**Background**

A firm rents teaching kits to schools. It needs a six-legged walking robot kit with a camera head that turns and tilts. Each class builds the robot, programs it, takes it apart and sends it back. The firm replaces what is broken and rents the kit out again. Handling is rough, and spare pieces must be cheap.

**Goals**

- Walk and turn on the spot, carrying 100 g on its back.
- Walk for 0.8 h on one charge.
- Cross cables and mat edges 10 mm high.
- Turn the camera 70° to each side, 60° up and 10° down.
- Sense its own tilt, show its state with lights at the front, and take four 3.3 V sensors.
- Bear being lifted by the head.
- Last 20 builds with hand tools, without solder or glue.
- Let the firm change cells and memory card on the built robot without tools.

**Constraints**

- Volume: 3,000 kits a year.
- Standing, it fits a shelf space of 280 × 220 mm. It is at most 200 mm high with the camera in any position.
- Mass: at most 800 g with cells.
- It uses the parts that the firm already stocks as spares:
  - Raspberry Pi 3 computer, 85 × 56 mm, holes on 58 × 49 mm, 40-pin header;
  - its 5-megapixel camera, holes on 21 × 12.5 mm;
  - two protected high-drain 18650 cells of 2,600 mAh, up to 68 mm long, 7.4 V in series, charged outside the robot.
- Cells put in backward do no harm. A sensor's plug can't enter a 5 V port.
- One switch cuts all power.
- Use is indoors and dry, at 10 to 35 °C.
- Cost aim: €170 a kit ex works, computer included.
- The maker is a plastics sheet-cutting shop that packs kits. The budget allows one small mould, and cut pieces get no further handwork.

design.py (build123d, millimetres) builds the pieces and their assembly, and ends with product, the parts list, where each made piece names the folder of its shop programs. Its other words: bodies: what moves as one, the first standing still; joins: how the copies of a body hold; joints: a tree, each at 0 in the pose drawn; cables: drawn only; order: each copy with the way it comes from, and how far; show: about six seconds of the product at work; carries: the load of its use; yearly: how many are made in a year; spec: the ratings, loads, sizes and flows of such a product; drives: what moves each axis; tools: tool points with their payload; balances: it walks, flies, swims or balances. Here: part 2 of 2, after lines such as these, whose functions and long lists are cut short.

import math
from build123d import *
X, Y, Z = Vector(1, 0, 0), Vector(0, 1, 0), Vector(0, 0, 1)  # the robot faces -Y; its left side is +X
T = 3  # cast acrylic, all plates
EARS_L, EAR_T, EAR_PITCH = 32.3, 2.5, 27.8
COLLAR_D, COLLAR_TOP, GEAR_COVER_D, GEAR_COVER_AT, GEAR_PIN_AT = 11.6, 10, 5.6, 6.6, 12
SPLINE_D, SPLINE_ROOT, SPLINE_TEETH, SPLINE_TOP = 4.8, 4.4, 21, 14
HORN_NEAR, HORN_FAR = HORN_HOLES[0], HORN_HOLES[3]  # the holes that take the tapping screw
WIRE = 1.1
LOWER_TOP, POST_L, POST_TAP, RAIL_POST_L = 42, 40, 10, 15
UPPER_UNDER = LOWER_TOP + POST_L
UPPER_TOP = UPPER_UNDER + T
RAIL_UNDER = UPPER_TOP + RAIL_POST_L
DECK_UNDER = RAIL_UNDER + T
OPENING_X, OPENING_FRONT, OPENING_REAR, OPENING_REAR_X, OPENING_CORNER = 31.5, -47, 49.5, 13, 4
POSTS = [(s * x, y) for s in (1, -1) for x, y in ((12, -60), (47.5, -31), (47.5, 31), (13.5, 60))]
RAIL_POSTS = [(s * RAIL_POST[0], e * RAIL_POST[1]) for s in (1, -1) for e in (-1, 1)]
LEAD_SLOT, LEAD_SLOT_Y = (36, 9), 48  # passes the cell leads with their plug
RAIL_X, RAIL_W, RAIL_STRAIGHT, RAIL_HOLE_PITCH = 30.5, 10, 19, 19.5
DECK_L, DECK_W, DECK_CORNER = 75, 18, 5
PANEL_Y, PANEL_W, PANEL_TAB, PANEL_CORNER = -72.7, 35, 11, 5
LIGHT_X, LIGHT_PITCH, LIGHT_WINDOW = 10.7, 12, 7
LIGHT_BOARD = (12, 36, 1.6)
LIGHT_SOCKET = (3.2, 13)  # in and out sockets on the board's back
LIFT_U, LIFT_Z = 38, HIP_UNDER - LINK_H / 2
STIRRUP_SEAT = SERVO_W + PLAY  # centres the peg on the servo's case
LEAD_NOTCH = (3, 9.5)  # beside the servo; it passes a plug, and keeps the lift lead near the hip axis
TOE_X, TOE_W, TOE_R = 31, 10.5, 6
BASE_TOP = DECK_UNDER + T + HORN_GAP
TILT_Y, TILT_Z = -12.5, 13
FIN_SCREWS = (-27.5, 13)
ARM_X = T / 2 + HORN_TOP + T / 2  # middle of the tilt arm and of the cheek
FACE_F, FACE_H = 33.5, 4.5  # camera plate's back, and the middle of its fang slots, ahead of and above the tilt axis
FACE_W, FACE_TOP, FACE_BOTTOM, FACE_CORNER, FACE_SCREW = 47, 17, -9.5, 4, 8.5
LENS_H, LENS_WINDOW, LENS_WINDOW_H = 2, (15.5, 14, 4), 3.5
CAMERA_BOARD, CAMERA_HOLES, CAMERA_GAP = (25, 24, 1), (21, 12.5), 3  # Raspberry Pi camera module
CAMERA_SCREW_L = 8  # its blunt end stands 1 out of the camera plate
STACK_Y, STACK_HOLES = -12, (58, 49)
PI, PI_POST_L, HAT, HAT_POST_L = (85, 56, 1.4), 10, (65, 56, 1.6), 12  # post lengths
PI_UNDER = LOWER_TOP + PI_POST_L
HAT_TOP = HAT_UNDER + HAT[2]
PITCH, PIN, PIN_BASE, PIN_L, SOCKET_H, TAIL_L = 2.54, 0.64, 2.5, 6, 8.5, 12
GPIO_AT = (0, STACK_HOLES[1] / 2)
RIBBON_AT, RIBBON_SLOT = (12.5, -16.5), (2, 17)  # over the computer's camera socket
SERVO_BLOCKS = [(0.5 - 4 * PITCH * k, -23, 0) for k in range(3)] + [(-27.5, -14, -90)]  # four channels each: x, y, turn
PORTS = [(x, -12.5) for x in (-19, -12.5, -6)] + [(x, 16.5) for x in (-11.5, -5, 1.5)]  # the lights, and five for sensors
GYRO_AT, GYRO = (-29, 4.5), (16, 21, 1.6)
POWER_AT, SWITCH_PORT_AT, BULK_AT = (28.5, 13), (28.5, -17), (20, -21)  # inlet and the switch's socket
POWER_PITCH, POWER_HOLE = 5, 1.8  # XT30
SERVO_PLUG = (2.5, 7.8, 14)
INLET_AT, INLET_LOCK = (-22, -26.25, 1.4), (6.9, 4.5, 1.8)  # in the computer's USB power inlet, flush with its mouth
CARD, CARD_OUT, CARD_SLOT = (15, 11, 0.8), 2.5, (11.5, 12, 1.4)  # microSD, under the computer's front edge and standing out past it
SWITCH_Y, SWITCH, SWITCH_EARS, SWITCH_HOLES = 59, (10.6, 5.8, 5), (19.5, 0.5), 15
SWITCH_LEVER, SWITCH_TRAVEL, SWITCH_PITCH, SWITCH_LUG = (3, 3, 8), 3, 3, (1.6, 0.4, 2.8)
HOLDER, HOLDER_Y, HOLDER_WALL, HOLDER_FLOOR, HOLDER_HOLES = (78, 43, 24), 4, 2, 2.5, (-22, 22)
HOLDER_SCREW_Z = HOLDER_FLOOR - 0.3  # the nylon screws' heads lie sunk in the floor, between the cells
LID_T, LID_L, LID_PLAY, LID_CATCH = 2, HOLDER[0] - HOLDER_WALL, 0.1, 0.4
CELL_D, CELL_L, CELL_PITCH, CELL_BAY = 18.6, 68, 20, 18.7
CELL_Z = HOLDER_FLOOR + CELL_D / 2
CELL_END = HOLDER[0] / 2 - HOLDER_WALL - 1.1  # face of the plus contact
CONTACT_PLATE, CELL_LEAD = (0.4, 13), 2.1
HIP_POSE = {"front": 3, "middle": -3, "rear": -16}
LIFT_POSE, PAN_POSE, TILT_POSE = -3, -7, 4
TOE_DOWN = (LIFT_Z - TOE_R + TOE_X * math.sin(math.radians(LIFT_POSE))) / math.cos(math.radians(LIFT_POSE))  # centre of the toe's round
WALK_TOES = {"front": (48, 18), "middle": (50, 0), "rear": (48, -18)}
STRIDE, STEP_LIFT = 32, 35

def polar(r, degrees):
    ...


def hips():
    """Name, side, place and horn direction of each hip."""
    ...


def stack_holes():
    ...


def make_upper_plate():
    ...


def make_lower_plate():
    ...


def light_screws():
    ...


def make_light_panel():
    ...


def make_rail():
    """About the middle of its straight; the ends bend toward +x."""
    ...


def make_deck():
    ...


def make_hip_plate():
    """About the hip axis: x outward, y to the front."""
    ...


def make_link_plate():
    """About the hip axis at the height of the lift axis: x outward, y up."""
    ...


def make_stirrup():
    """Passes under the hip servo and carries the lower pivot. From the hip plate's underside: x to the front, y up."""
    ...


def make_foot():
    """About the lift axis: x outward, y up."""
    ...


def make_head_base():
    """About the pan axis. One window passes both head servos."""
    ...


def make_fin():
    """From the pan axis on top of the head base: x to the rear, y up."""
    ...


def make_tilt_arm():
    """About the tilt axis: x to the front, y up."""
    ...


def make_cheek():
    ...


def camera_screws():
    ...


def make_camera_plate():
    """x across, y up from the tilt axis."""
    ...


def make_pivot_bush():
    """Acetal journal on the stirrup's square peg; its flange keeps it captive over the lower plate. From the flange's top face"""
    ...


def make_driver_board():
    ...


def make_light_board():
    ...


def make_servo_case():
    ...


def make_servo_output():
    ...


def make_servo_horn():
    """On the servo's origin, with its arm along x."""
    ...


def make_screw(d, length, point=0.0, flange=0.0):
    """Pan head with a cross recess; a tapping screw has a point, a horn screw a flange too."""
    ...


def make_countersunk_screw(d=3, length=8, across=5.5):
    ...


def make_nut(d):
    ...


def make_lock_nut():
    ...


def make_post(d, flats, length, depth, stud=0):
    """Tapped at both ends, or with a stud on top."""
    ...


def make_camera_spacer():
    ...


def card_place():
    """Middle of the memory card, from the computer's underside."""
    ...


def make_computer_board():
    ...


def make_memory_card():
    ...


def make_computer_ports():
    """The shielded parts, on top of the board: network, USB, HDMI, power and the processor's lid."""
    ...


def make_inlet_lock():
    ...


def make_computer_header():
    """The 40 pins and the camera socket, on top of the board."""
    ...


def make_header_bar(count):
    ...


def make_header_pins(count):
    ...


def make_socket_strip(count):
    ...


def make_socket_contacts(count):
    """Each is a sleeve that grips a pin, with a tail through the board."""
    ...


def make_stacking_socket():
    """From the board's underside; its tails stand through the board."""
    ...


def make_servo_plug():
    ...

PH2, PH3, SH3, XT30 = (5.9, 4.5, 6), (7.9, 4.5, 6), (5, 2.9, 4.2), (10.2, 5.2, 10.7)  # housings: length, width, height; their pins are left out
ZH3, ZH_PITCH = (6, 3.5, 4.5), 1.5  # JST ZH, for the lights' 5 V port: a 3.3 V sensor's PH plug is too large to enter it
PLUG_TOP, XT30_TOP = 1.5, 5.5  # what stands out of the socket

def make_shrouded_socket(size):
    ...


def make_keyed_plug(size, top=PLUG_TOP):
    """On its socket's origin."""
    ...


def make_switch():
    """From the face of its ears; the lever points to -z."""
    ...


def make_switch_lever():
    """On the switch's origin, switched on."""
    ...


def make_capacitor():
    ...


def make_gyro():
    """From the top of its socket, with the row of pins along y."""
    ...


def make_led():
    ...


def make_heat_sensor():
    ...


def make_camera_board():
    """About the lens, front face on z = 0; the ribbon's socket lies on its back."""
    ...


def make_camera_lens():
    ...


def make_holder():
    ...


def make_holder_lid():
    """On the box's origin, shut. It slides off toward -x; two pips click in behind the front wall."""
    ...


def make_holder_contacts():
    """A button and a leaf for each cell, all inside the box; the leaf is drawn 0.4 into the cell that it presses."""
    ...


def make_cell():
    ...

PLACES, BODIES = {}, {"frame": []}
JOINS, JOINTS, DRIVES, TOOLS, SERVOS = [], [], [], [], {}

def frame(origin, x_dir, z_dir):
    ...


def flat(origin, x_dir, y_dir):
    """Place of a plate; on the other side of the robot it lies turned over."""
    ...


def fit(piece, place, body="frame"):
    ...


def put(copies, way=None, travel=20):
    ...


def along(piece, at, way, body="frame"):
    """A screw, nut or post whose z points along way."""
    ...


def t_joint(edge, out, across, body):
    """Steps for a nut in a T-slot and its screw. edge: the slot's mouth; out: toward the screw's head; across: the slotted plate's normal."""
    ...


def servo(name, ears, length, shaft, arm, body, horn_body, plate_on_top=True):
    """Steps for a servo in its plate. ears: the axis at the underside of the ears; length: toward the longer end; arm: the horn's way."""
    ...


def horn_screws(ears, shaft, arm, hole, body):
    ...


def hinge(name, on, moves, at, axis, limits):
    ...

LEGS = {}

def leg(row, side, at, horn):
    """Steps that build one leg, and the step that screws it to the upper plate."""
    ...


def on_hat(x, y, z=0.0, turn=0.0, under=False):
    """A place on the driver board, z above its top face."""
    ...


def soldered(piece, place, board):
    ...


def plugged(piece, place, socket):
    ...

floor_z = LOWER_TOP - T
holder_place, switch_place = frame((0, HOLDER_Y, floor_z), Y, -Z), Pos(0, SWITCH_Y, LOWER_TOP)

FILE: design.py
switch_screws = [Vector(side * SWITCH_HOLES / 2, SWITCH_Y, floor_z) for side in (1, -1)]
stack = [Vector(-y, STACK_Y + x, 0) for x, y in stack_holes()]
lower_steps = [
    put(fit("Lower plate", Pos(0, 0, LOWER_TOP - T / 2))),
    put([fit("Power switch", switch_place), fit("Switch lever", switch_place, "switch lever")], Z),
    put([along("Screw M2x8", p, -Z) for p in switch_screws], -Z, 9),
    put([fit("Nut M2", frame(p + Z * (T + SWITCH_EARS[1]), Y, Z)) for p in switch_screws], Z),
    put([along("Computer post", p + Z * LOWER_TOP, Z) for p in stack], Z),
    put([along("Screw M2.5x8", p + Z * floor_z, -Z) for p in stack], -Z),
    put([along("Body post", (*p, LOWER_TOP), Z) for p in POSTS], Z),
    put([along("Screw M3x10", (*p, floor_z), -Z) for p in POSTS], -Z),
    put([fit("Cell holder", holder_place), fit("Cell contacts", holder_place)], -Z),
    put([along("Holder screw", (0, HOLDER_Y + x, floor_z - HOLDER_SCREW_Z), -Z) for x in HOLDER_HOLES], -Z, 30),
    put([along("Nut M3", (0, HOLDER_Y + x, LOWER_TOP), Z) for x in HOLDER_HOLES], Z),
    {"group": "computer", "steps": [
        put([fit("Computer", on_hat(0, 0, PI_UNDER - HAT_TOP)), *[fit(part, on_hat(0, 0, PI_UNDER + PI[2] - HAT_TOP)) for part in ("Computer ports", "Computer header")]]),
        put(plugged("Inlet lock", on_hat(0, 0, PI_UNDER + PI[2] - HAT_TOP) * Pos(*INLET_AT), "Computer ports-1"), X, 8)]},
    put("@computer", Z, 40),
    put([along("Board post", p + Z * (PI_UNDER + PI[2]), Z) for p in stack], Z),
]
JOINTS.append({"name": "power switch", "type": "slide", "on": "frame", "moves": "switch lever", "at": tuple(switch_place.position), "axis": tuple(-X),
               "range": [0, SWITCH_TRAVEL], "holds_by": ["Switch lever-1", "Power switch-1"]})  # from on to off
JOINTS.append({"name": "cell lid", "type": "slide", "on": "frame", "moves": "cell lid", "at": (0, HOLDER_Y, floor_z - HOLDER[2]), "axis": tuple(-Y),
               "range": [0, LID_L], "comes_out": True, "holds_by": ["Cell lid-1", "Cell holder-1"]})

# Driver board with its connectors
hat = fit("Driver board", on_hat(0, 0, -HAT[2]))
hat_steps = [put(hat), put(soldered("Computer socket", on_hat(*GPIO_AT, -HAT[2], under=True), hat), -Z)]
JOINS += [["Computer socket-1", "Computer header-1", "press"], ["Computer ports-1", "Computer-1", "solder"], ["Computer header-1", "Computer-1", "solder"]]
for x, y, turn in SERVO_BLOCKS:
    for piece, row in (("Signal header", 1), ("Plus header", 0), ("Ground header", -1)):
        spot = on_hat(x, y, 0, turn) * Pos(0, row * PITCH)
        hat_steps.append(put([fit(piece, spot), soldered("Header pins", spot, hat)], Z))
hat_steps.append(put([soldered("Light port", on_hat(*PORTS[0], 0, 90), hat),
                      *[soldered("Port", on_hat(x, y, 0, 90), hat) for x, y in PORTS[1:]], soldered("Power socket", on_hat(*POWER_AT, 0, 90), hat),
                      soldered("Switch socket", on_hat(*SWITCH_PORT_AT, 0, 90), hat), soldered("Bulk capacitor", on_hat(*BULK_AT), hat),
                      soldered("Heat sensor", on_hat(0, 0), hat)], Z))  # between the two servo converters, which aren't drawn
hat_steps.append(put([fit("Gyro socket", on_hat(*GYRO_AT, 0, 90)), soldered("Gyro contacts", on_hat(*GYRO_AT, 0, 90), hat)], Z))

# Light panel
panel_middle = Vector(0, PANEL_Y, LOWER_TOP + POST_L / 2)
light_back = T / 2 + LIGHT_BOARD[2]
panel_steps, light_groups, LIGHT_PLUGS = [put(fit("Light panel", flat(panel_middle, X, Z)))], [], {}
for side in (1, -1):
    place = frame(panel_middle + X * side * LIGHT_X + Y * light_back, -X * side, -Y)  # sockets toward the middle
    board = fit("Light board", place)
    leds = [soldered("Light", place * Pos(0, k * LIGHT_PITCH, LIGHT_BOARD[2]), board) for k in (-1, 0, 1)]
    spots = {end: place * Pos(LIGHT_SOCKET[0], k * LIGHT_SOCKET[1]) * Rot(180, 0, 90) for end, k in (("in", -1), ("out", 1))}
    sockets = {end: soldered("Light socket", spot, board) for end, spot in spots.items()}
    used = ("in", "out") if side > 0 else ("in",)
    LIGHT_PLUGS.update({(side, end): spots[end] for end in used})
    light_groups.append({"group": f"lights {side}", "steps": [put(board), put(leds, -Y), put(sockets.values(), Y)]})
    panel_steps += [put(f"@lights {side}", Y), put([along("Tapping screw 1.7x4.5", panel_middle + Vector(x, light_back, z), Y) for x, z in light_screws() if x * side > 0], Y),
                    put([plugged("Light plug", spots[end], sockets[end]) for end in used], Y)]

# Upper plate with the legs
leg_groups = []
upper_steps = [put(fit("Upper plate", Pos(0, 0, UPPER_TOP - T / 2))),
               put([along("Rail post", (*p, UPPER_TOP), Z) for p in RAIL_POSTS], Z),
               put([along("Screw M3x10", (*p, UPPER_UNDER), -Z) for p in RAIL_POSTS], -Z)]
for seat in hips():
    built, mounted = leg(*seat)
    leg_groups += built
    upper_steps += mounted

# Head: across and back turn with the pan; ahead and above with the tilt too
across, back = Vector(*polar(1, PAN_POSE), 0), Vector(*polar(1, PAN_POSE + 90), 0)
level, rise = polar(1, TILT_POSE)
ahead, above = Z * rise - back * level, Z * level + back * rise
base, pan_ears = Z * BASE_TOP, Z * (BASE_TOP + EAR_T)
tilt = base + back * TILT_Y + Z * TILT_Z
tilt_ears = tilt - across * T / 2
fin_steps = [put(fit("Fin", flat(base, back, Z), "head")), *servo("head tilt", tilt_ears, -Z, -across, ahead, "head", "camera", plate_on_top=False)]
face = tilt + ahead * FACE_F
camera_place = flat(face - ahead * CAMERA_GAP + above * LENS_H, across, above)
camera_spots = [face + across * x + above * h - ahead * CAMERA_GAP for x, h in camera_screws()]
camera_steps = [put(fit("Camera plate", flat(face + ahead * T / 2, across, above), "camera")),
                put([along("Camera spacer", p, ahead, "camera") for p in camera_spots], -ahead),
                put([fit("Camera", camera_place, "camera"), fit("Camera lens", camera_place, "camera")], -ahead),
                put([along("Camera screw", p - ahead * CAMERA_BOARD[2], -ahead, "camera") for p in camera_spots], -ahead)]
for piece, side in (("Tilt arm", -1), ("Cheek", 1)):
    camera_steps.append(put(fit(piece, flat(tilt + across * side * ARM_X, ahead, above), "camera"), -ahead))
    for k in (-1, 1):
        camera_steps += t_joint(face + across * side * ARM_X + above * (FACE_H + k * FACE_SCREW), ahead, across * side, "camera")
head_steps = [put(fit("Head base", flat(base - Z * T / 2, across, back), "head")), *servo("head pan", pan_ears, across, -Z, X, "head", "frame"), put("@fin", Z, 40)]
for y in FIN_SCREWS:
    head_steps += t_joint(base + back * y, -Z, across, "head")
head_steps += [put("@camera", ahead, 40), horn_screws(tilt_ears, -across, ahead, HORN_FAR, "camera"),
               put(fit("Deck", Pos(0, 0, DECK_UNDER + T / 2)), -Z), horn_screws(pan_ears, -Z, X, HORN_NEAR, "frame")]
hinge("head pan", "frame", "head", base, Z, [-80 - PAN_POSE, 80 - PAN_POSE])
hinge("head tilt", "head", "camera", tilt - across * COLLAR_TOP, -across, [-15 - TILT_POSE, 75 - TILT_POSE])
TOOLS.append({"on": "Camera lens-1", "at": tuple(face + ahead * 2 + above * LENS_H), "payload_kg": 0})

# Servo plugs: channels 0 to 11 serve the legs, 12 and 13 the head
CHANNELS = [f"{side} {row} {joint}" for row in HIP_POSE for side in ("left", "right") for joint in ("swing", "lift")] + ["head pan", "head tilt"]
PLUGS, servo_plugs = {}, []
for channel, name in enumerate(CHANNELS):
    x, y, turn = SERVO_BLOCKS[channel // 4]
    PLUGS[name] = on_hat(x, y, PIN_BASE, turn) * Pos((1.5 - channel % 4) * PITCH, 0)
    servo_plugs.append(plugged("Servo plug", PLUGS[name], f"Header pins-{3 * (channel // 4) + 2}"))
light_port, power_port, switch_port = (on_hat(*at, 0, 90) for at in (PORTS[0], POWER_AT, SWITCH_PORT_AT))
cell_places = [holder_place * Pos(way * (CELL_END - CELL_L), -way * CELL_PITCH / 2, CELL_Z) * Rot(0, 90 * way, 0) for way in (1, -1)]

ORDER = [
    *lower_steps,
    {"group": "driver board", "steps": hat_steps}, put("@driver board", Z, 40),
    put([along("Screw M2.5x6", p + Z * HAT_TOP, Z) for p in stack], Z),
    put([fit("Gyro", on_hat(*GYRO_AT, SOCKET_H)), plugged("Gyro pins", on_hat(*GYRO_AT, SOCKET_H + PIN_BASE, 90, under=True), "Gyro contacts-1")], Z),
    *light_groups, {"group": "panel", "steps": panel_steps}, put("@panel", Z, 50),
    *leg_groups, {"group": "upper plate", "steps": upper_steps}, put("@upper plate", Z, 90),
    put([along("Screw M3x10", (*p, UPPER_TOP), Z) for p in POSTS], Z),
    put(servo_plugs[::2], Z), put(servo_plugs[1::2], Z),
    put([plugged("Port plug", light_port, "Light port-1"), plugged("Power plug", power_port, "Power socket-1"), plugged("Switch plug", switch_port, "Switch socket-1")], Z),
    put([fit("Rail", flat((side * RAIL_X, 0, RAIL_UNDER + T / 2), X * side, Y)) for side in (1, -1)], Z),
    put([along("Screw M3x10", (*p, DECK_UNDER), Z) for p in RAIL_POSTS], Z),
    {"group": "fin", "steps": fin_steps}, {"group": "camera", "steps": camera_steps}, {"group": "head", "steps": head_steps}, put("@head", Z, 30),
    put([along("Screw M3x12", (side * RAIL_X, 0, DECK_UNDER + T), Z) for side in (1, -1)], Z),
    put([along("Lock nut M3", (side * RAIL_X, 0, RAIL_UNDER), -Z) for side in (1, -1)], -Z, 7),
    {**put(plugged("Memory card", on_hat(0, 0, PI_UNDER - HAT_TOP) * card_place(), "Computer-1")), "path": [tuple(-Y * CARD_SLOT[0]), tuple(-Z * 40)]},
    put([fit("Cell", place) for place in cell_places], -Z, 30),
    put(fit("Cell lid", holder_place, "cell lid"), -Y, LID_L),
]
JOINS += [[f"Cell-{k}", "Cell holder-1", "snap"] for k in (1, 2)]

# ---------------------------------------------------------------- cables
# Rails:
#   7.4 V  two protected high-drain 18650 cells, 6 to 8.4 V, 2.9 A in walking and 11 A with all servos at stall, by the red and black leads to the
#          XT30 inlet, then a 15 A fuse and MOSFETs back to back. They block cells that are put in backward, and the switch at the tail
#          works their gates by its own lead: it cuts all drives and the computer. The cells are charged outside the robot.
#   5.1 V  servos only, 2.5 A in walking: two 8 A step-down converters, for channels 0 to 7 (8 x 0.8 = 6.4 A at stall) and 8 to 13 (4.8 A), with a resettable
#          2 A fuse to each leg and to the head. They are off until the computer raises GPIO 22, and the pulses are off until it lowers GPIO 23.
#          A heat sensor between them sets a latch at 60 C, which holds both off, whatever the computer does, until the robot is switched off and on again.
#   5 V    computer (0.8 A, 1.3 at most, by the 40-pin header) and lights (0.36 A, behind a resettable 0.5 A fuse): a 3 A step-down converter of their own,
#          which holds the computer over 4.75 V while the cells sag to 5.4 V. Its diode keeps a USB supply on the computer away from cells and servos.
#   3.3 V  the driver board's linear regulator, 0.6 A: pulse generator, gyro and cell gauge, all on the computer's I2C bus, and the sensor ports
# The computer reads the gauge: the lights warn at 7 V, and at 6.6 V it sets the body down and halts. GPIO 26 then latches the board off until it is switched off for 5 s and on again.
# Each servo holds its own driver and potentiometer, and has no brake. Its brown, red and orange lead ends in a plug on
# channel 0 to 11 (legs, swing then lift) or 12 and 13 (pan, tilt) of the PCA9685.
# Lights: GPIO 12, raised to 5 V, by the red lead from the light port (JST ZH; the sensor ports are PH) to the left board, and by a short one on to the right board.

CABLES = []
SERVO_COLOURS = ("#5a2c1c plastic", "#d2321e plastic", "#f08228 plastic")
LIGHT_COLOURS = ("#c4283c plastic",) * 3
RISER_X = OPENING_X - 2  # the leads come up between the driver board and the upper plate
WRAP_D = 4.5
RIBBON_WAYS, RIBBON_T = 15, 0.3  # at 1 mm pitch
BIGHT_Z, BIGHT_L, BIGHT_R, BIGHT_SKEW = 87, 32, 6, 9  # lower run's height and length, the bends' radius, and degrees toward the middle

# The leg leads on the frame, x from the middle outward: end of the bow, its way there, and the riser's y on the left and right
LEG_WAYS = {
    "front swing": ((32, -36, 59), (2, 3, 2), -30, 0),
    "front lift": ((34, -27, 45), (4, 3, 4), -26, 5),
    "middle swing": ((30, 23, 51), (1, 2, 4), 15, 15),
    "middle lift": ((32, -24, 49), (0, -1, 3), -8, -8),
    "rear swing": ((26, 30, 45), (2, -2, 1), 21, 21),
    "rear lift": ((32, 37, 48), (1, -4, 5), 26, 26),
}
# The lift lead on the hip: u, v and height over the lift axis, and its way
NOTCH_V = -(STIRRUP_SEAT + LEAD_NOTCH[0]) / 2
THROUGH_NOTCH = [((3, NOTCH_V, -3.5), (-1, 0, 0)), ((-4, NOTCH_V, -3.5), (-1, 0, 0))]
UNDER_HIP = [((9, -11, -8), (-1, 2, 3))]
SPARE_LOOP = [((31, -28, 19), (1, -1, 5)), ((21, -26, 27), (-1, 0, 0)), ((13, -21, 11), (0, 1, -3)), ((9, -11, -2), (-2, 2, -1))]  # one lead's slack stands up in a loop


def stop(body, at, way=None, width=None):
    """A point of a lead; way and width (from one wire to the next) follow from its neighbours where they aren't given."""
    return body, Vector(at), way, width


def on_frame(*points):
    return [stop("frame", at) for at in points]


def lead(stops, colours, d=WIRE):
    points, width, laid = [s[1] for s in stops], stops[0][3] or X, []
    for k, (body, at, way, given) in enumerate(stops):
        way = (way or (at - points[k - 1]).normalized() + (points[k + 1] - at).normalized()).normalized()
        width = given or (width - way * width.dot(way)).normalized() * d
        laid.append((body, at, way, width))
    for k, colour in enumerate(colours):
        shift = k - (len(colours) - 1) / 2
        CABLES.append({"d": d, "finish": colour, "through": [[body, tuple(at + width * shift), tuple(way)] for body, at, way, width in laid]})


def into(place, height, width, rise=5):
    """The last two points of a lead: straight down into a plug."""
    top, axis = (place * Pos(0, 0, height)).position, place.z_axis.direction
    return [stop("frame", top + axis * rise, -axis, width * 0.8), stop("frame", top, -axis, width)]


def out_of(stops):
    return [(body, at, -way, width) for body, at, way, width in reversed(stops)]


def servo_lead(name, body, between):
    start, plug = SERVOS[name], PLUGS[name]
    first = stop(body, start["lead"] - start["out"] * 0.5, start["out"], start["across"] * WIRE)
    lead([first, *between, *into(plug, SERVO_PLUG[2] - 1, plug.y_axis.direction * PITCH, 4)], SERVO_COLOURS)


def over_the_board(name, side):
    """Along the frame, up through the opening, and in an arch to the servo's plug."""
    at, way, left_y, right_y = LEG_WAYS[name.split(" ", 1)[1]]
    y, plug = left_y if side > 0 else right_y, PLUGS[name].position
    stops = [stop("frame", (side * at[0], *at[1:]), Vector(side * way[0], *way[1:]))]
    if y - at[1] > 25:  # beside the boards, toward the rear
        stops.append(stop("frame", (side * (RISER_X + 1), y - 9, 61), Y))
    foot = Vector(side * (RISER_X - 0.5), y, UPPER_TOP)
    stops += [stop("frame", (side * (RISER_X + 0.5), y, HAT_TOP + 2), Z), stop("frame", foot, Z)]
    layer = CHANNELS.index(name) % 4
    if side < 0:  # it sags toward the front, clear of the inlet, the deck and the flat cable
        return stops + [stop("frame", (-21, min(y - 9, 8), 92 + layer / 2)), stop("frame", (-2, plug.Y - 7, 90 + layer)), stop("frame", (plug.X - 9, plug.Y - 1, 94), X)]
    crown = Vector((foot.X + plug.X) / 2 + (2 if y > 0 else -1), (y + plug.Y) / 2, 94 + layer / 2)
    return stops + [stop("frame", crown, Vector(plug.X - foot.X, plug.Y - y, 0))]


def leg_leads(name, side, o, u, v):
    hip = f"{name} hip"
    points = (SPARE_LOOP if name == "right middle" else UNDER_HIP) + THROUGH_NOTCH
    on_hip = [stop(hip, o + u * a + v * b + Z * (LIFT_Z + c), u * way[0] + v * way[1] + Z * way[2]) for (a, b, c), way in points]
    servo_lead(f"{name} swing", hip, over_the_board(f"{name} swing", side))
    servo_lead(f"{name} lift", f"{name} foot", on_hip + over_the_board(f"{name} lift", side))


def on_head(x, y, z):
    return stop("head", base + across * x + back * y + Z * z)


for leg_name, (_, *leg_place) in LEGS.items():
    leg_leads(leg_name, *leg_place)
servo_lead("head tilt", "head", [on_head(20, -12, 28), on_head(35, -13, 24),
                                 *on_frame((35, -25, 116), (18, -40, 99), (-6, -40, 94), (-14, -28, 95), (-2, -20, 95), (12, -33, 97))])
servo_lead("head pan", "head", [on_head(-14, 6, 21), on_head(-14, 24, 20), on_head(-15, 36, 6),
                                *on_frame((-19, 33, 107), (-8, 29, 100), (-1, 20, 90), (0, 5, 86), (6, -24, 91), (12, -35, 95))])
CABLES.append({"d": WRAP_D, "finish": "black plastic", "through": CABLES[-2]["through"][3:6]})

light_ends = {key: into(place, SH3[2] + PLUG_TOP, place.x_axis.direction, 3) for key, place in LIGHT_PLUGS.items()}
from_port = out_of(into(light_port, ZH3[2] + PLUG_TOP, light_port.x_axis.direction * -ZH_PITCH))  # pin 1 to pin 1
lead([*from_port, *on_frame((2, -26, 92), (-13, -33, 90), (-18, -45, 77), (-12, -50, 66), (2, -52, 70)), *light_ends[1, "in"]], LIGHT_COLOURS, 0.8)
lead([*out_of(light_ends[1, "out"]), *on_frame((8, -54, 55), (0, -53, 63), (-8, -54, 55)), *light_ends[-1, "in"]], LIGHT_COLOURS, 0.8)  # it arches over the memory card's way

for pole, sheath in ((1, "red plastic"), (-1, "black plastic")):  # both rise on the right, clear of the middle USB sockets
    bay_x, pin = -pole * CELL_PITCH / 2, power_port * Pos(pole * POWER_PITCH / 2, 0)
    through_wall = [stop("frame", (bay_x, HOLDER_Y + HOLDER[0] / 2 - depth, floor_z - CELL_Z), Y) for depth in (HOLDER_WALL, 0)]
    lead([*through_wall, stop("frame", (-5 - 6 * pole, LEAD_SLOT_Y + 2.5, floor_z - 3), Z),
          stop("frame", (pin.position.X, 47, 62)), stop("frame", (pin.position.X, 42, 82)), stop("frame", (pin.position.X, 26, 94), -Y),
          *into(pin, XT30[2] + XT30_TOP, X, 3)], [sheath], CELL_LEAD)

lugs = stop("frame", (SWITCH_PITCH / 2, SWITCH_Y, LOWER_TOP + SWITCH[2] + SWITCH_LUG[2] / 2), -Y, X * SWITCH_PITCH)
lead([lugs, *on_frame((7, 51, 52), (12, 46, 63), (14, 39, 76), (16, 23, 83)), *into(switch_port, PH2[2] + PLUG_TOP, X * 2, 2)], ["black plastic"] * 2)

c, s = polar(1, BIGHT_SKEW)
rearward, forward, drift = Vector(-s, c), Vector(-s, -c), -X * math.pi * BIGHT_R * s / c
lower_width, upper_width = rearward.cross(Z), Z.cross(forward)
ribbon_start = on_hat(*RIBBON_AT, PI_UNDER + PI[2] + 4 - HAT_TOP).position
ribbon_bend = Vector(ribbon_start.X, ribbon_start.Y, BIGHT_Z - BIGHT_R)
bight = ribbon_bend + Z * BIGHT_R + rearward * (BIGHT_R + BIGHT_L)
over = bight + drift + Z * 2 * BIGHT_R
ribbon_end = face - ahead * (CAMERA_GAP + CAMERA_BOARD[2] + 1.25) + above * (LENS_H + CAMERA_HOLES[1] + 2 - CAMERA_BOARD[1])
lead([stop("frame", ribbon_start, Z, X), stop("frame", ribbon_bend, Z, lower_width), stop("frame", bight - rearward * BIGHT_L, rearward, lower_width),
      stop("frame", bight, rearward, lower_width), stop("frame", bight + drift / 2 + (Y + Z) * BIGHT_R, Vector(-s, 0, c), Vector(c, 0, s)),
      stop("frame", over, forward, upper_width), stop("frame", over + forward * (over.Y + DECK_W) / c, forward, upper_width),
      stop("camera", ribbon_end - above * 3, above, across), stop("camera", ribbon_end, above, across)], ["black plastic"] * RIBBON_WAYS, RIBBON_T)


def copies(piece, shape):
    return [place * shape for place in PLACES[piece]]


if __name__ == "__main__":
    assembly = Compound(children=[
        *copies("Lower plate", make_lower_plate()),  # Lower plate
        *copies("Upper plate", make_upper_plate()),  # Upper plate
        *copies("Light panel", make_light_panel()),  # Light panel
        *copies("Rail", make_rail()),  # Rail
        *copies("Deck", make_deck()),  # Deck
        *copies("Hip plate", make_hip_plate()),  # Hip plate
        *copies("Link plate", make_link_plate()),  # Link plate
        *copies("Stirrup", make_stirrup()),  # Stirrup
        *copies("Pivot bush", make_pivot_bush()),  # Pivot bush
        *copies("Foot", make_foot()),  # Foot
        *copies("Head base", make_head_base()),  # Head base
        *copies("Fin", make_fin()),  # Fin
        *copies("Tilt arm", make_tilt_arm()),  # Tilt arm
        *copies("Cheek", make_cheek()),  # Cheek
        *copies("Camera plate", make_camera_plate()),  # Camera plate
        *copies("Driver board", make_driver_board()),  # Driver board
        *copies("Light board", make_light_board()),  # Light board
        *copies("Servo", make_servo_case()),  # Servo
        *copies("Servo output", make_servo_output()),  # Servo output
        *copies("Servo horn", make_servo_horn()),  # Servo horn
        *copies("Servo plug", make_servo_plug()),  # Servo plug
        *copies("Computer", make_computer_board()),  # Computer
        *copies("Computer ports", make_computer_ports()),  # Computer ports
        *copies("Computer header", make_computer_header()),  # Computer header
        *copies("Memory card", make_memory_card()),  # Memory card
        *copies("Inlet lock", make_inlet_lock()),  # Inlet lock
        *copies("Computer socket", make_stacking_socket()),  # Computer socket
        *copies("Signal header", make_header_bar(4)),  # Signal header
        *copies("Plus header", make_header_bar(4)),  # Plus header
        *copies("Ground header", make_header_bar(4)),  # Ground header
        *copies("Header pins", make_header_pins(4)),  # Header pins
        *copies("Port", make_shrouded_socket(PH3)),  # Port
        *copies("Light port", make_shrouded_socket(ZH3)),  # Light port
        *copies("Port plug", make_keyed_plug(ZH3)),  # Port plug
        *copies("Power socket", make_shrouded_socket(XT30)),  # Power socket
        *copies("Power plug", make_keyed_plug(XT30, XT30_TOP)),  # Power plug
        *copies("Switch socket", make_shrouded_socket(PH2)),  # Switch socket
        *copies("Switch plug", make_keyed_plug(PH2)),  # Switch plug
        *copies("Power switch", make_switch()),  # Power switch
        *copies("Switch lever", make_switch_lever()),  # Switch lever
        *copies("Bulk capacitor", make_capacitor()),  # Bulk capacitor
        *copies("Heat sensor", make_heat_sensor()),  # Heat sensor
        *copies("Gyro socket", make_socket_strip(8)),  # Gyro socket
        *copies("Gyro contacts", make_socket_contacts(8)),  # Gyro contacts
        *copies("Gyro", make_gyro()),  # Gyro
        *copies("Gyro pins", make_header_pins(8)),  # Gyro pins
        *copies("Light", make_led()),  # Light
        *copies("Light socket", make_shrouded_socket(SH3)),  # Light socket
        *copies("Light plug", make_keyed_plug(SH3)),  # Light plug
        *copies("Camera", make_camera_board()),  # Camera
        *copies("Camera lens", make_camera_lens()),  # Camera lens
        *copies("Camera spacer", make_camera_spacer()),  # Camera spacer
        *copies("Cell holder", make_holder()),  # Cell holder
        *copies("Cell lid", make_holder_lid()),  # Cell lid
        *copies("Cell contacts", make_holder_contacts()),  # Cell contacts
        *copies("Cell", make_cell()),  # Cell
        *copies("Body post", make_post(3, 5.5, POST_L, POST_TAP)),  # Body post
        *copies("Rail post", make_post(3, 5.5, RAIL_POST_L, RAIL_POST_L / 2)),  # Rail post
        *copies("Computer post", make_post(2.5, 5, PI_POST_L, 7, stud=6)),  # Computer post
        *copies("Board post", make_post(2.5, 5, HAT_POST_L, HAT_POST_L / 2)),  # Board post
        *copies("Screw M3x10", make_screw(3, 10)),  # Screw M3x10
        *copies("Screw M3x12", make_screw(3, 12)),  # Screw M3x12
        *copies("Screw M2.5x6", make_screw(2.5, 6)),  # Screw M2.5x6
        *copies("Screw M2.5x8", make_screw(2.5, 8)),  # Screw M2.5x8
        *copies("Screw M2x8", make_screw(2, 8)),  # Screw M2x8
        *copies("Holder screw", make_countersunk_screw()),  # Holder screw
        *copies("Horn screw", make_screw(1.7, 6, point=1.3, flange=5)),  # Horn screw
        *copies("Tapping screw 1.7x4.5", make_screw(1.7, 4.5, point=1.3)),  # Tapping screw 1.7x4.5
        *copies("Camera screw", make_screw(1.7, CAMERA_SCREW_L)),  # Camera screw
        *copies("Nut M3", make_nut(3)),  # Nut M3
        *copies("Lock nut M3", make_lock_nut()),  # Lock nut M3
        *copies("Nut M2", make_nut(2)),  # Nut M2
    ])


def thread(male, d, pitch, z0, z1):
    return {"male": male, "d": d, "pitch": pitch, "from": [0, 0, z0], "to": [0, 0, z1]}


def unit(name, material, finish, grams, **more):
    return {"bought": name, "material": material, "finish": finish, "grams": grams, **more}

def gait(stroke, raised=None):
    """One pose of the tripod gait. stroke, -1 to 1, sets the first tripod's toes ahead and the second's back; raised names the tripod that is in the air.

    Swing and lift together lead each toe along a straight line, so that the three that carry keep their distances and don't scrub.
    """
    move = {}
    for name, (row, side, *_) in LEGS.items():
        tripod = 1 if (row == "middle") == (side < 0) else 2
        out, forth = WALK_TOES[row]
        forth += (stroke if tripod == 1 else -stroke) * STRIDE / 2
        lever = math.hypot(out, forth) - LIFT_U
        lift = math.asin(lever / math.hypot(TOE_X, TOE_DOWN)) - math.atan2(TOE_X, TOE_DOWN)
        move[f"{name} swing"] = round(math.degrees(math.atan2(forth, out)) - HIP_POSE[row], 1)
        move[f"{name} lift"] = round(math.degrees(lift) - LIFT_POSE + STEP_LIFT * (tripod == raised), 1)
    return move


PLATES = ("Lower plate", "Upper plate", "Light panel", "Rail", "Deck", "Hip plate", "Link plate", "Stirrup", "Foot", "Head base", "Fin", "Tilt arm", "Cheek", "Camera plate")
SERVO_NAME = "hobby servo micro 13 g MG90S, metal gears, 0.18 N m, 4.8 to 6 V"
PI_NAME = "Raspberry Pi 3 B+ computer 5 V 4 W"
HEADER_NAME = "coloured pin header, 4 pins at 2.54 mm, upright, 3 A"
SOCKET_NAME = "socket strip, 8 contacts at 2.54 mm, upright, 3 A"
GYRO_NAME = "MPU-6050 gyro module GY-521, 3.3 V"
SWITCH_NAME = "panel slide switch SS-12F15, two positions with detent, lever 8, 0.5 A"
CAMERA_NAME = "Raspberry Pi camera module 5 MP"
HOLDER_NAME = "battery holder with sliding lid, two bays 18 x 68 in series, 7.4 V, 78 x 43 x 24, leaf contacts, leads 1 mm2, 15 A"

product = {
    "name": "Hexapod robot kit with camera head",
    "yearly": 3000,
    "pieces": {
        **{name: {"folder": name.lower().replace(" ", "_"), "material": "acrylic", "finish": "#161616 plastic"} for name in PLATES},
        "Pivot bush": {"folder": "pivot_bush", "material": "acetal (POM)", "finish": "black plastic"},
        "Driver board": {"folder": "driver_board", "material": "FR4", "finish": "black plastic"},
        "Light board": {"folder": "light_board", "material": "FR4", "finish": "black plastic"},
        "Servo": unit(SERVO_NAME, "PC", "#51483f plastic", 12.3),
        "Servo output": unit(SERVO_NAME, "brass", "nickel", 0.7, threads=[thread(False, 2, 0.4, SPLINE_TOP, SPLINE_TOP - 5)]),
        "Servo horn": unit("servo horn, single arm, for the 4.8 mm 21-tooth spline", "PA6", "black plastic", 0.4),
        "Servo plug": unit("servo plug JR, 3 pole, 2.54 mm, 3 A", "PA6", "black plastic", 0.4),
        "Computer": unit(PI_NAME, "FR4", "#1c7a3e paint", 20),
        "Computer ports": unit(PI_NAME, "steel", "nickel", 22),
        "Computer header": unit(PI_NAME, "PA6", "black plastic", 4),
        "Memory card": unit("microSD memory card 16 GB", "PC", "black plastic", 0.25),
        "Inlet lock": unit("port lock for a USB micro-B socket, flush, drawn out with its key", "PC", "black plastic", 0.1),
        "Computer socket": unit("stacking header for Raspberry Pi, 2x20, 2.54 mm pitch, tails 12 long", "PA6", "black plastic", 3.2),
        "Signal header": unit(HEADER_NAME, "PA6", "#e2c72c plastic", 0.08),
        "Plus header": unit(HEADER_NAME, "PA6", "#c8322a plastic", 0.08),
        "Ground header": unit(HEADER_NAME, "PA6", "black plastic", 0.08),
        "Header pins": unit(HEADER_NAME, "brass", "gold", 0.16),
        "Port": unit("JST PH socket B3B-PH, 3 pole, 2 A", "PA6", "#e6dcc4 plastic", 0.2),
        "Light port": unit("JST ZH socket B3B-ZR, 3 pole, 1 A", "PA6", "#e6dcc4 plastic", 0.1),
        "Port plug": unit("JST ZH plug ZHR-3, 3 pole, 1 A", "PA6", "#e6dcc4 plastic", 0.1),
        "Power socket": unit("XT30 board socket XT30UPB-M, 2 pole, 15 A", "PA6", "#e2c72c plastic", 0.9),
        "Power plug": unit("XT30 plug XT30U-F, 2 pole, 15 A", "PA6", "#e2c72c plastic", 1),
        "Switch socket": unit("JST PH socket B2B-PH, 2 pole, 2 A", "PA6", "#e6dcc4 plastic", 0.15),
        "Switch plug": unit("JST PH plug PHR-2, 2 pole, 2 A", "PA6", "#e6dcc4 plastic", 0.15),
        "Power switch": unit(SWITCH_NAME, "steel", "zinc steel", 1.5),
        "Switch lever": unit(SWITCH_NAME, "acetal", "black plastic", 0.3),
        "Bulk capacitor": unit("electrolytic capacitor 470 uF 16 V, 8 x 10", "aluminium", "aluminium", 0.9),
        "Heat sensor": unit("temperature switch SOT-23, trips at 60 C", "PA6", "black plastic", 0.02),
        "Gyro socket": unit(SOCKET_NAME, "PA6", "black plastic", 0.3),
        "Gyro contacts": unit(SOCKET_NAME, "phosphor bronze", "gold", 0.1),
        "Gyro": unit(GYRO_NAME, "FR4", "#2a7fc0 paint", 1.8),
        "Gyro pins": unit(GYRO_NAME, "brass", "gold", 0.3),
        "Light": unit("LED WS2812B 5050, 5 V 60 mA", "PA6", "white plastic", 0.1),
        "Light socket": unit("JST SH socket BM03B-SRSS, 3 pole, 1 A", "PA6", "#e6dcc4 plastic", 0.1),
        "Light plug": unit("JST SH plug SHR-03V, 3 pole, 1 A", "PA6", "#e6dcc4 plastic", 0.1),
        "Camera": unit(CAMERA_NAME, "FR4", "#1c8a62 paint", 2.4),
        "Camera lens": unit(CAMERA_NAME, "PC", "#3a3f4a plastic", 0.6),
        "Camera spacer": unit("nylon spacer sleeve 2.2 x 4 x 3", "PA6", "white plastic", 0.03),
        "Cell holder": unit(HOLDER_NAME, "PP", "black plastic", 22),
        "Cell lid": unit(HOLDER_NAME, "PP", "black plastic", 5.6),
        "Cell contacts": unit(HOLDER_NAME, "phosphor bronze", "nickel", 3.5, flexible=True),
        "Cell": unit("18650 high-drain lithium-ion cell 3.7 V 2600 mAh, 15 A, 45 milliohm, with protection circuit and thermistor", "steel", "#2f6fb5 plastic", 46),
        "Body post": unit("hexagon standoff M3 x 40, female-female, 5.5 across flats, nylon", "PA6", "black plastic", 1.1,
                          threads=[thread(False, 3, 0.5, 0, POST_TAP), thread(False, 3, 0.5, POST_L, POST_L - POST_TAP)]),
        "Rail post": unit("hexagon standoff M3 x 15, female-female, 5.5 across flats, nylon", "PA6", "black plastic", 0.35, threads=[thread(False, 3, 0.5, 0, RAIL_POST_L)]),
        "Computer post": unit("brass board pillar M2.5 x 10 with 6 mm stud, tapped 7 deep", "brass", "brass", 1.8,
                              threads=[thread(False, 2.5, 0.45, 0, 7), thread(True, 2.5, 0.45, PI_POST_L, PI_POST_L + 6)]),
        "Board post": unit("hexagon standoff M2.5 x 12, female-female, 5 across flats, brass", "brass", "brass", 1.7, threads=[thread(False, 2.5, 0.45, 0, HAT_POST_L)]),
        **{f"Screw {size}": {"bought": f"ISO7045 {size}", "finish": "blackened steel"} for size in ("M3x10", "M3x12", "M2x8")},
        **{f"Screw {size}": {"bought": f"ISO7045 {size}"} for size in ("M2.5x6", "M2.5x8")},
        "Holder screw": unit("countersunk screw ISO 7046 M3x8, cross recess, nylon", "PA6", "black plastic", 0.07, threads=[thread(True, 3, 0.5, -1.25, -8)]),
        "Horn screw": unit("flanged tapping screw 1.7 x 6, cross recess", "steel", "nickel", 0.2, threads=[thread(True, 1.7, -0.7, 0, -6)]),
        "Tapping screw 1.7x4.5": {"bought": "TAPPING 1.7x4.5"},
        "Camera screw": unit("thread-forming screw for plastics 1.7 x 8, blunt end, cross recess", "steel", "nickel", 0.2, threads=[thread(True, 1.7, -0.7, 0, -CAMERA_SCREW_L)]),
        **{f"Nut {size}": {"bought": f"ISO4032 {size}", "finish": "blackened steel"} for size in ("M3", "M2")},
        "Lock nut M3": {"bought": "ISO10511 M3", "finish": "blackened steel"},
    },
    "bodies": BODIES,
    "joins": JOINS,
    "joints": JOINTS,
    "drives": DRIVES,
    "tools": TOOLS,
    "balances": True,
    "cables": CABLES,
    "order": ORDER,
    "show": [
        {"light": True, "seconds": 0.3},
        {"move": gait(0), "seconds": 0.6},
        {"move": {**gait(0, 1), "head pan": 25}, "seconds": 0.4},
        {"move": {**gait(1), "head pan": 45, "head tilt": 30}, "seconds": 0.55},
        {"move": {**gait(0, 2), "head pan": 7, "head tilt": 55}, "seconds": 0.55},
        {"move": {**gait(-1), "head pan": -45}, "seconds": 0.55},
        {"move": {**gait(0, 1), "head tilt": 10}, "seconds": 0.55},
        {"move": {**gait(1), "head pan": 7, "head tilt": -10}, "seconds": 0.55},
        {"move": {**gait(0, 2), "head tilt": 20}, "seconds": 0.55},
        {"move": gait(0), "seconds": 0.4},
        {"move": {drive["joint"]: 0 for drive in DRIVES}, "seconds": 0.8},
    ],
    "carries": [{"on": ["Upper plate-1"], "newtons": 1}],
    "spec": {"grams": 660, "volts": 7.4, "watts": 21, "run_hours": 0.8},  # the mass is an estimate from its parts, with cells
}
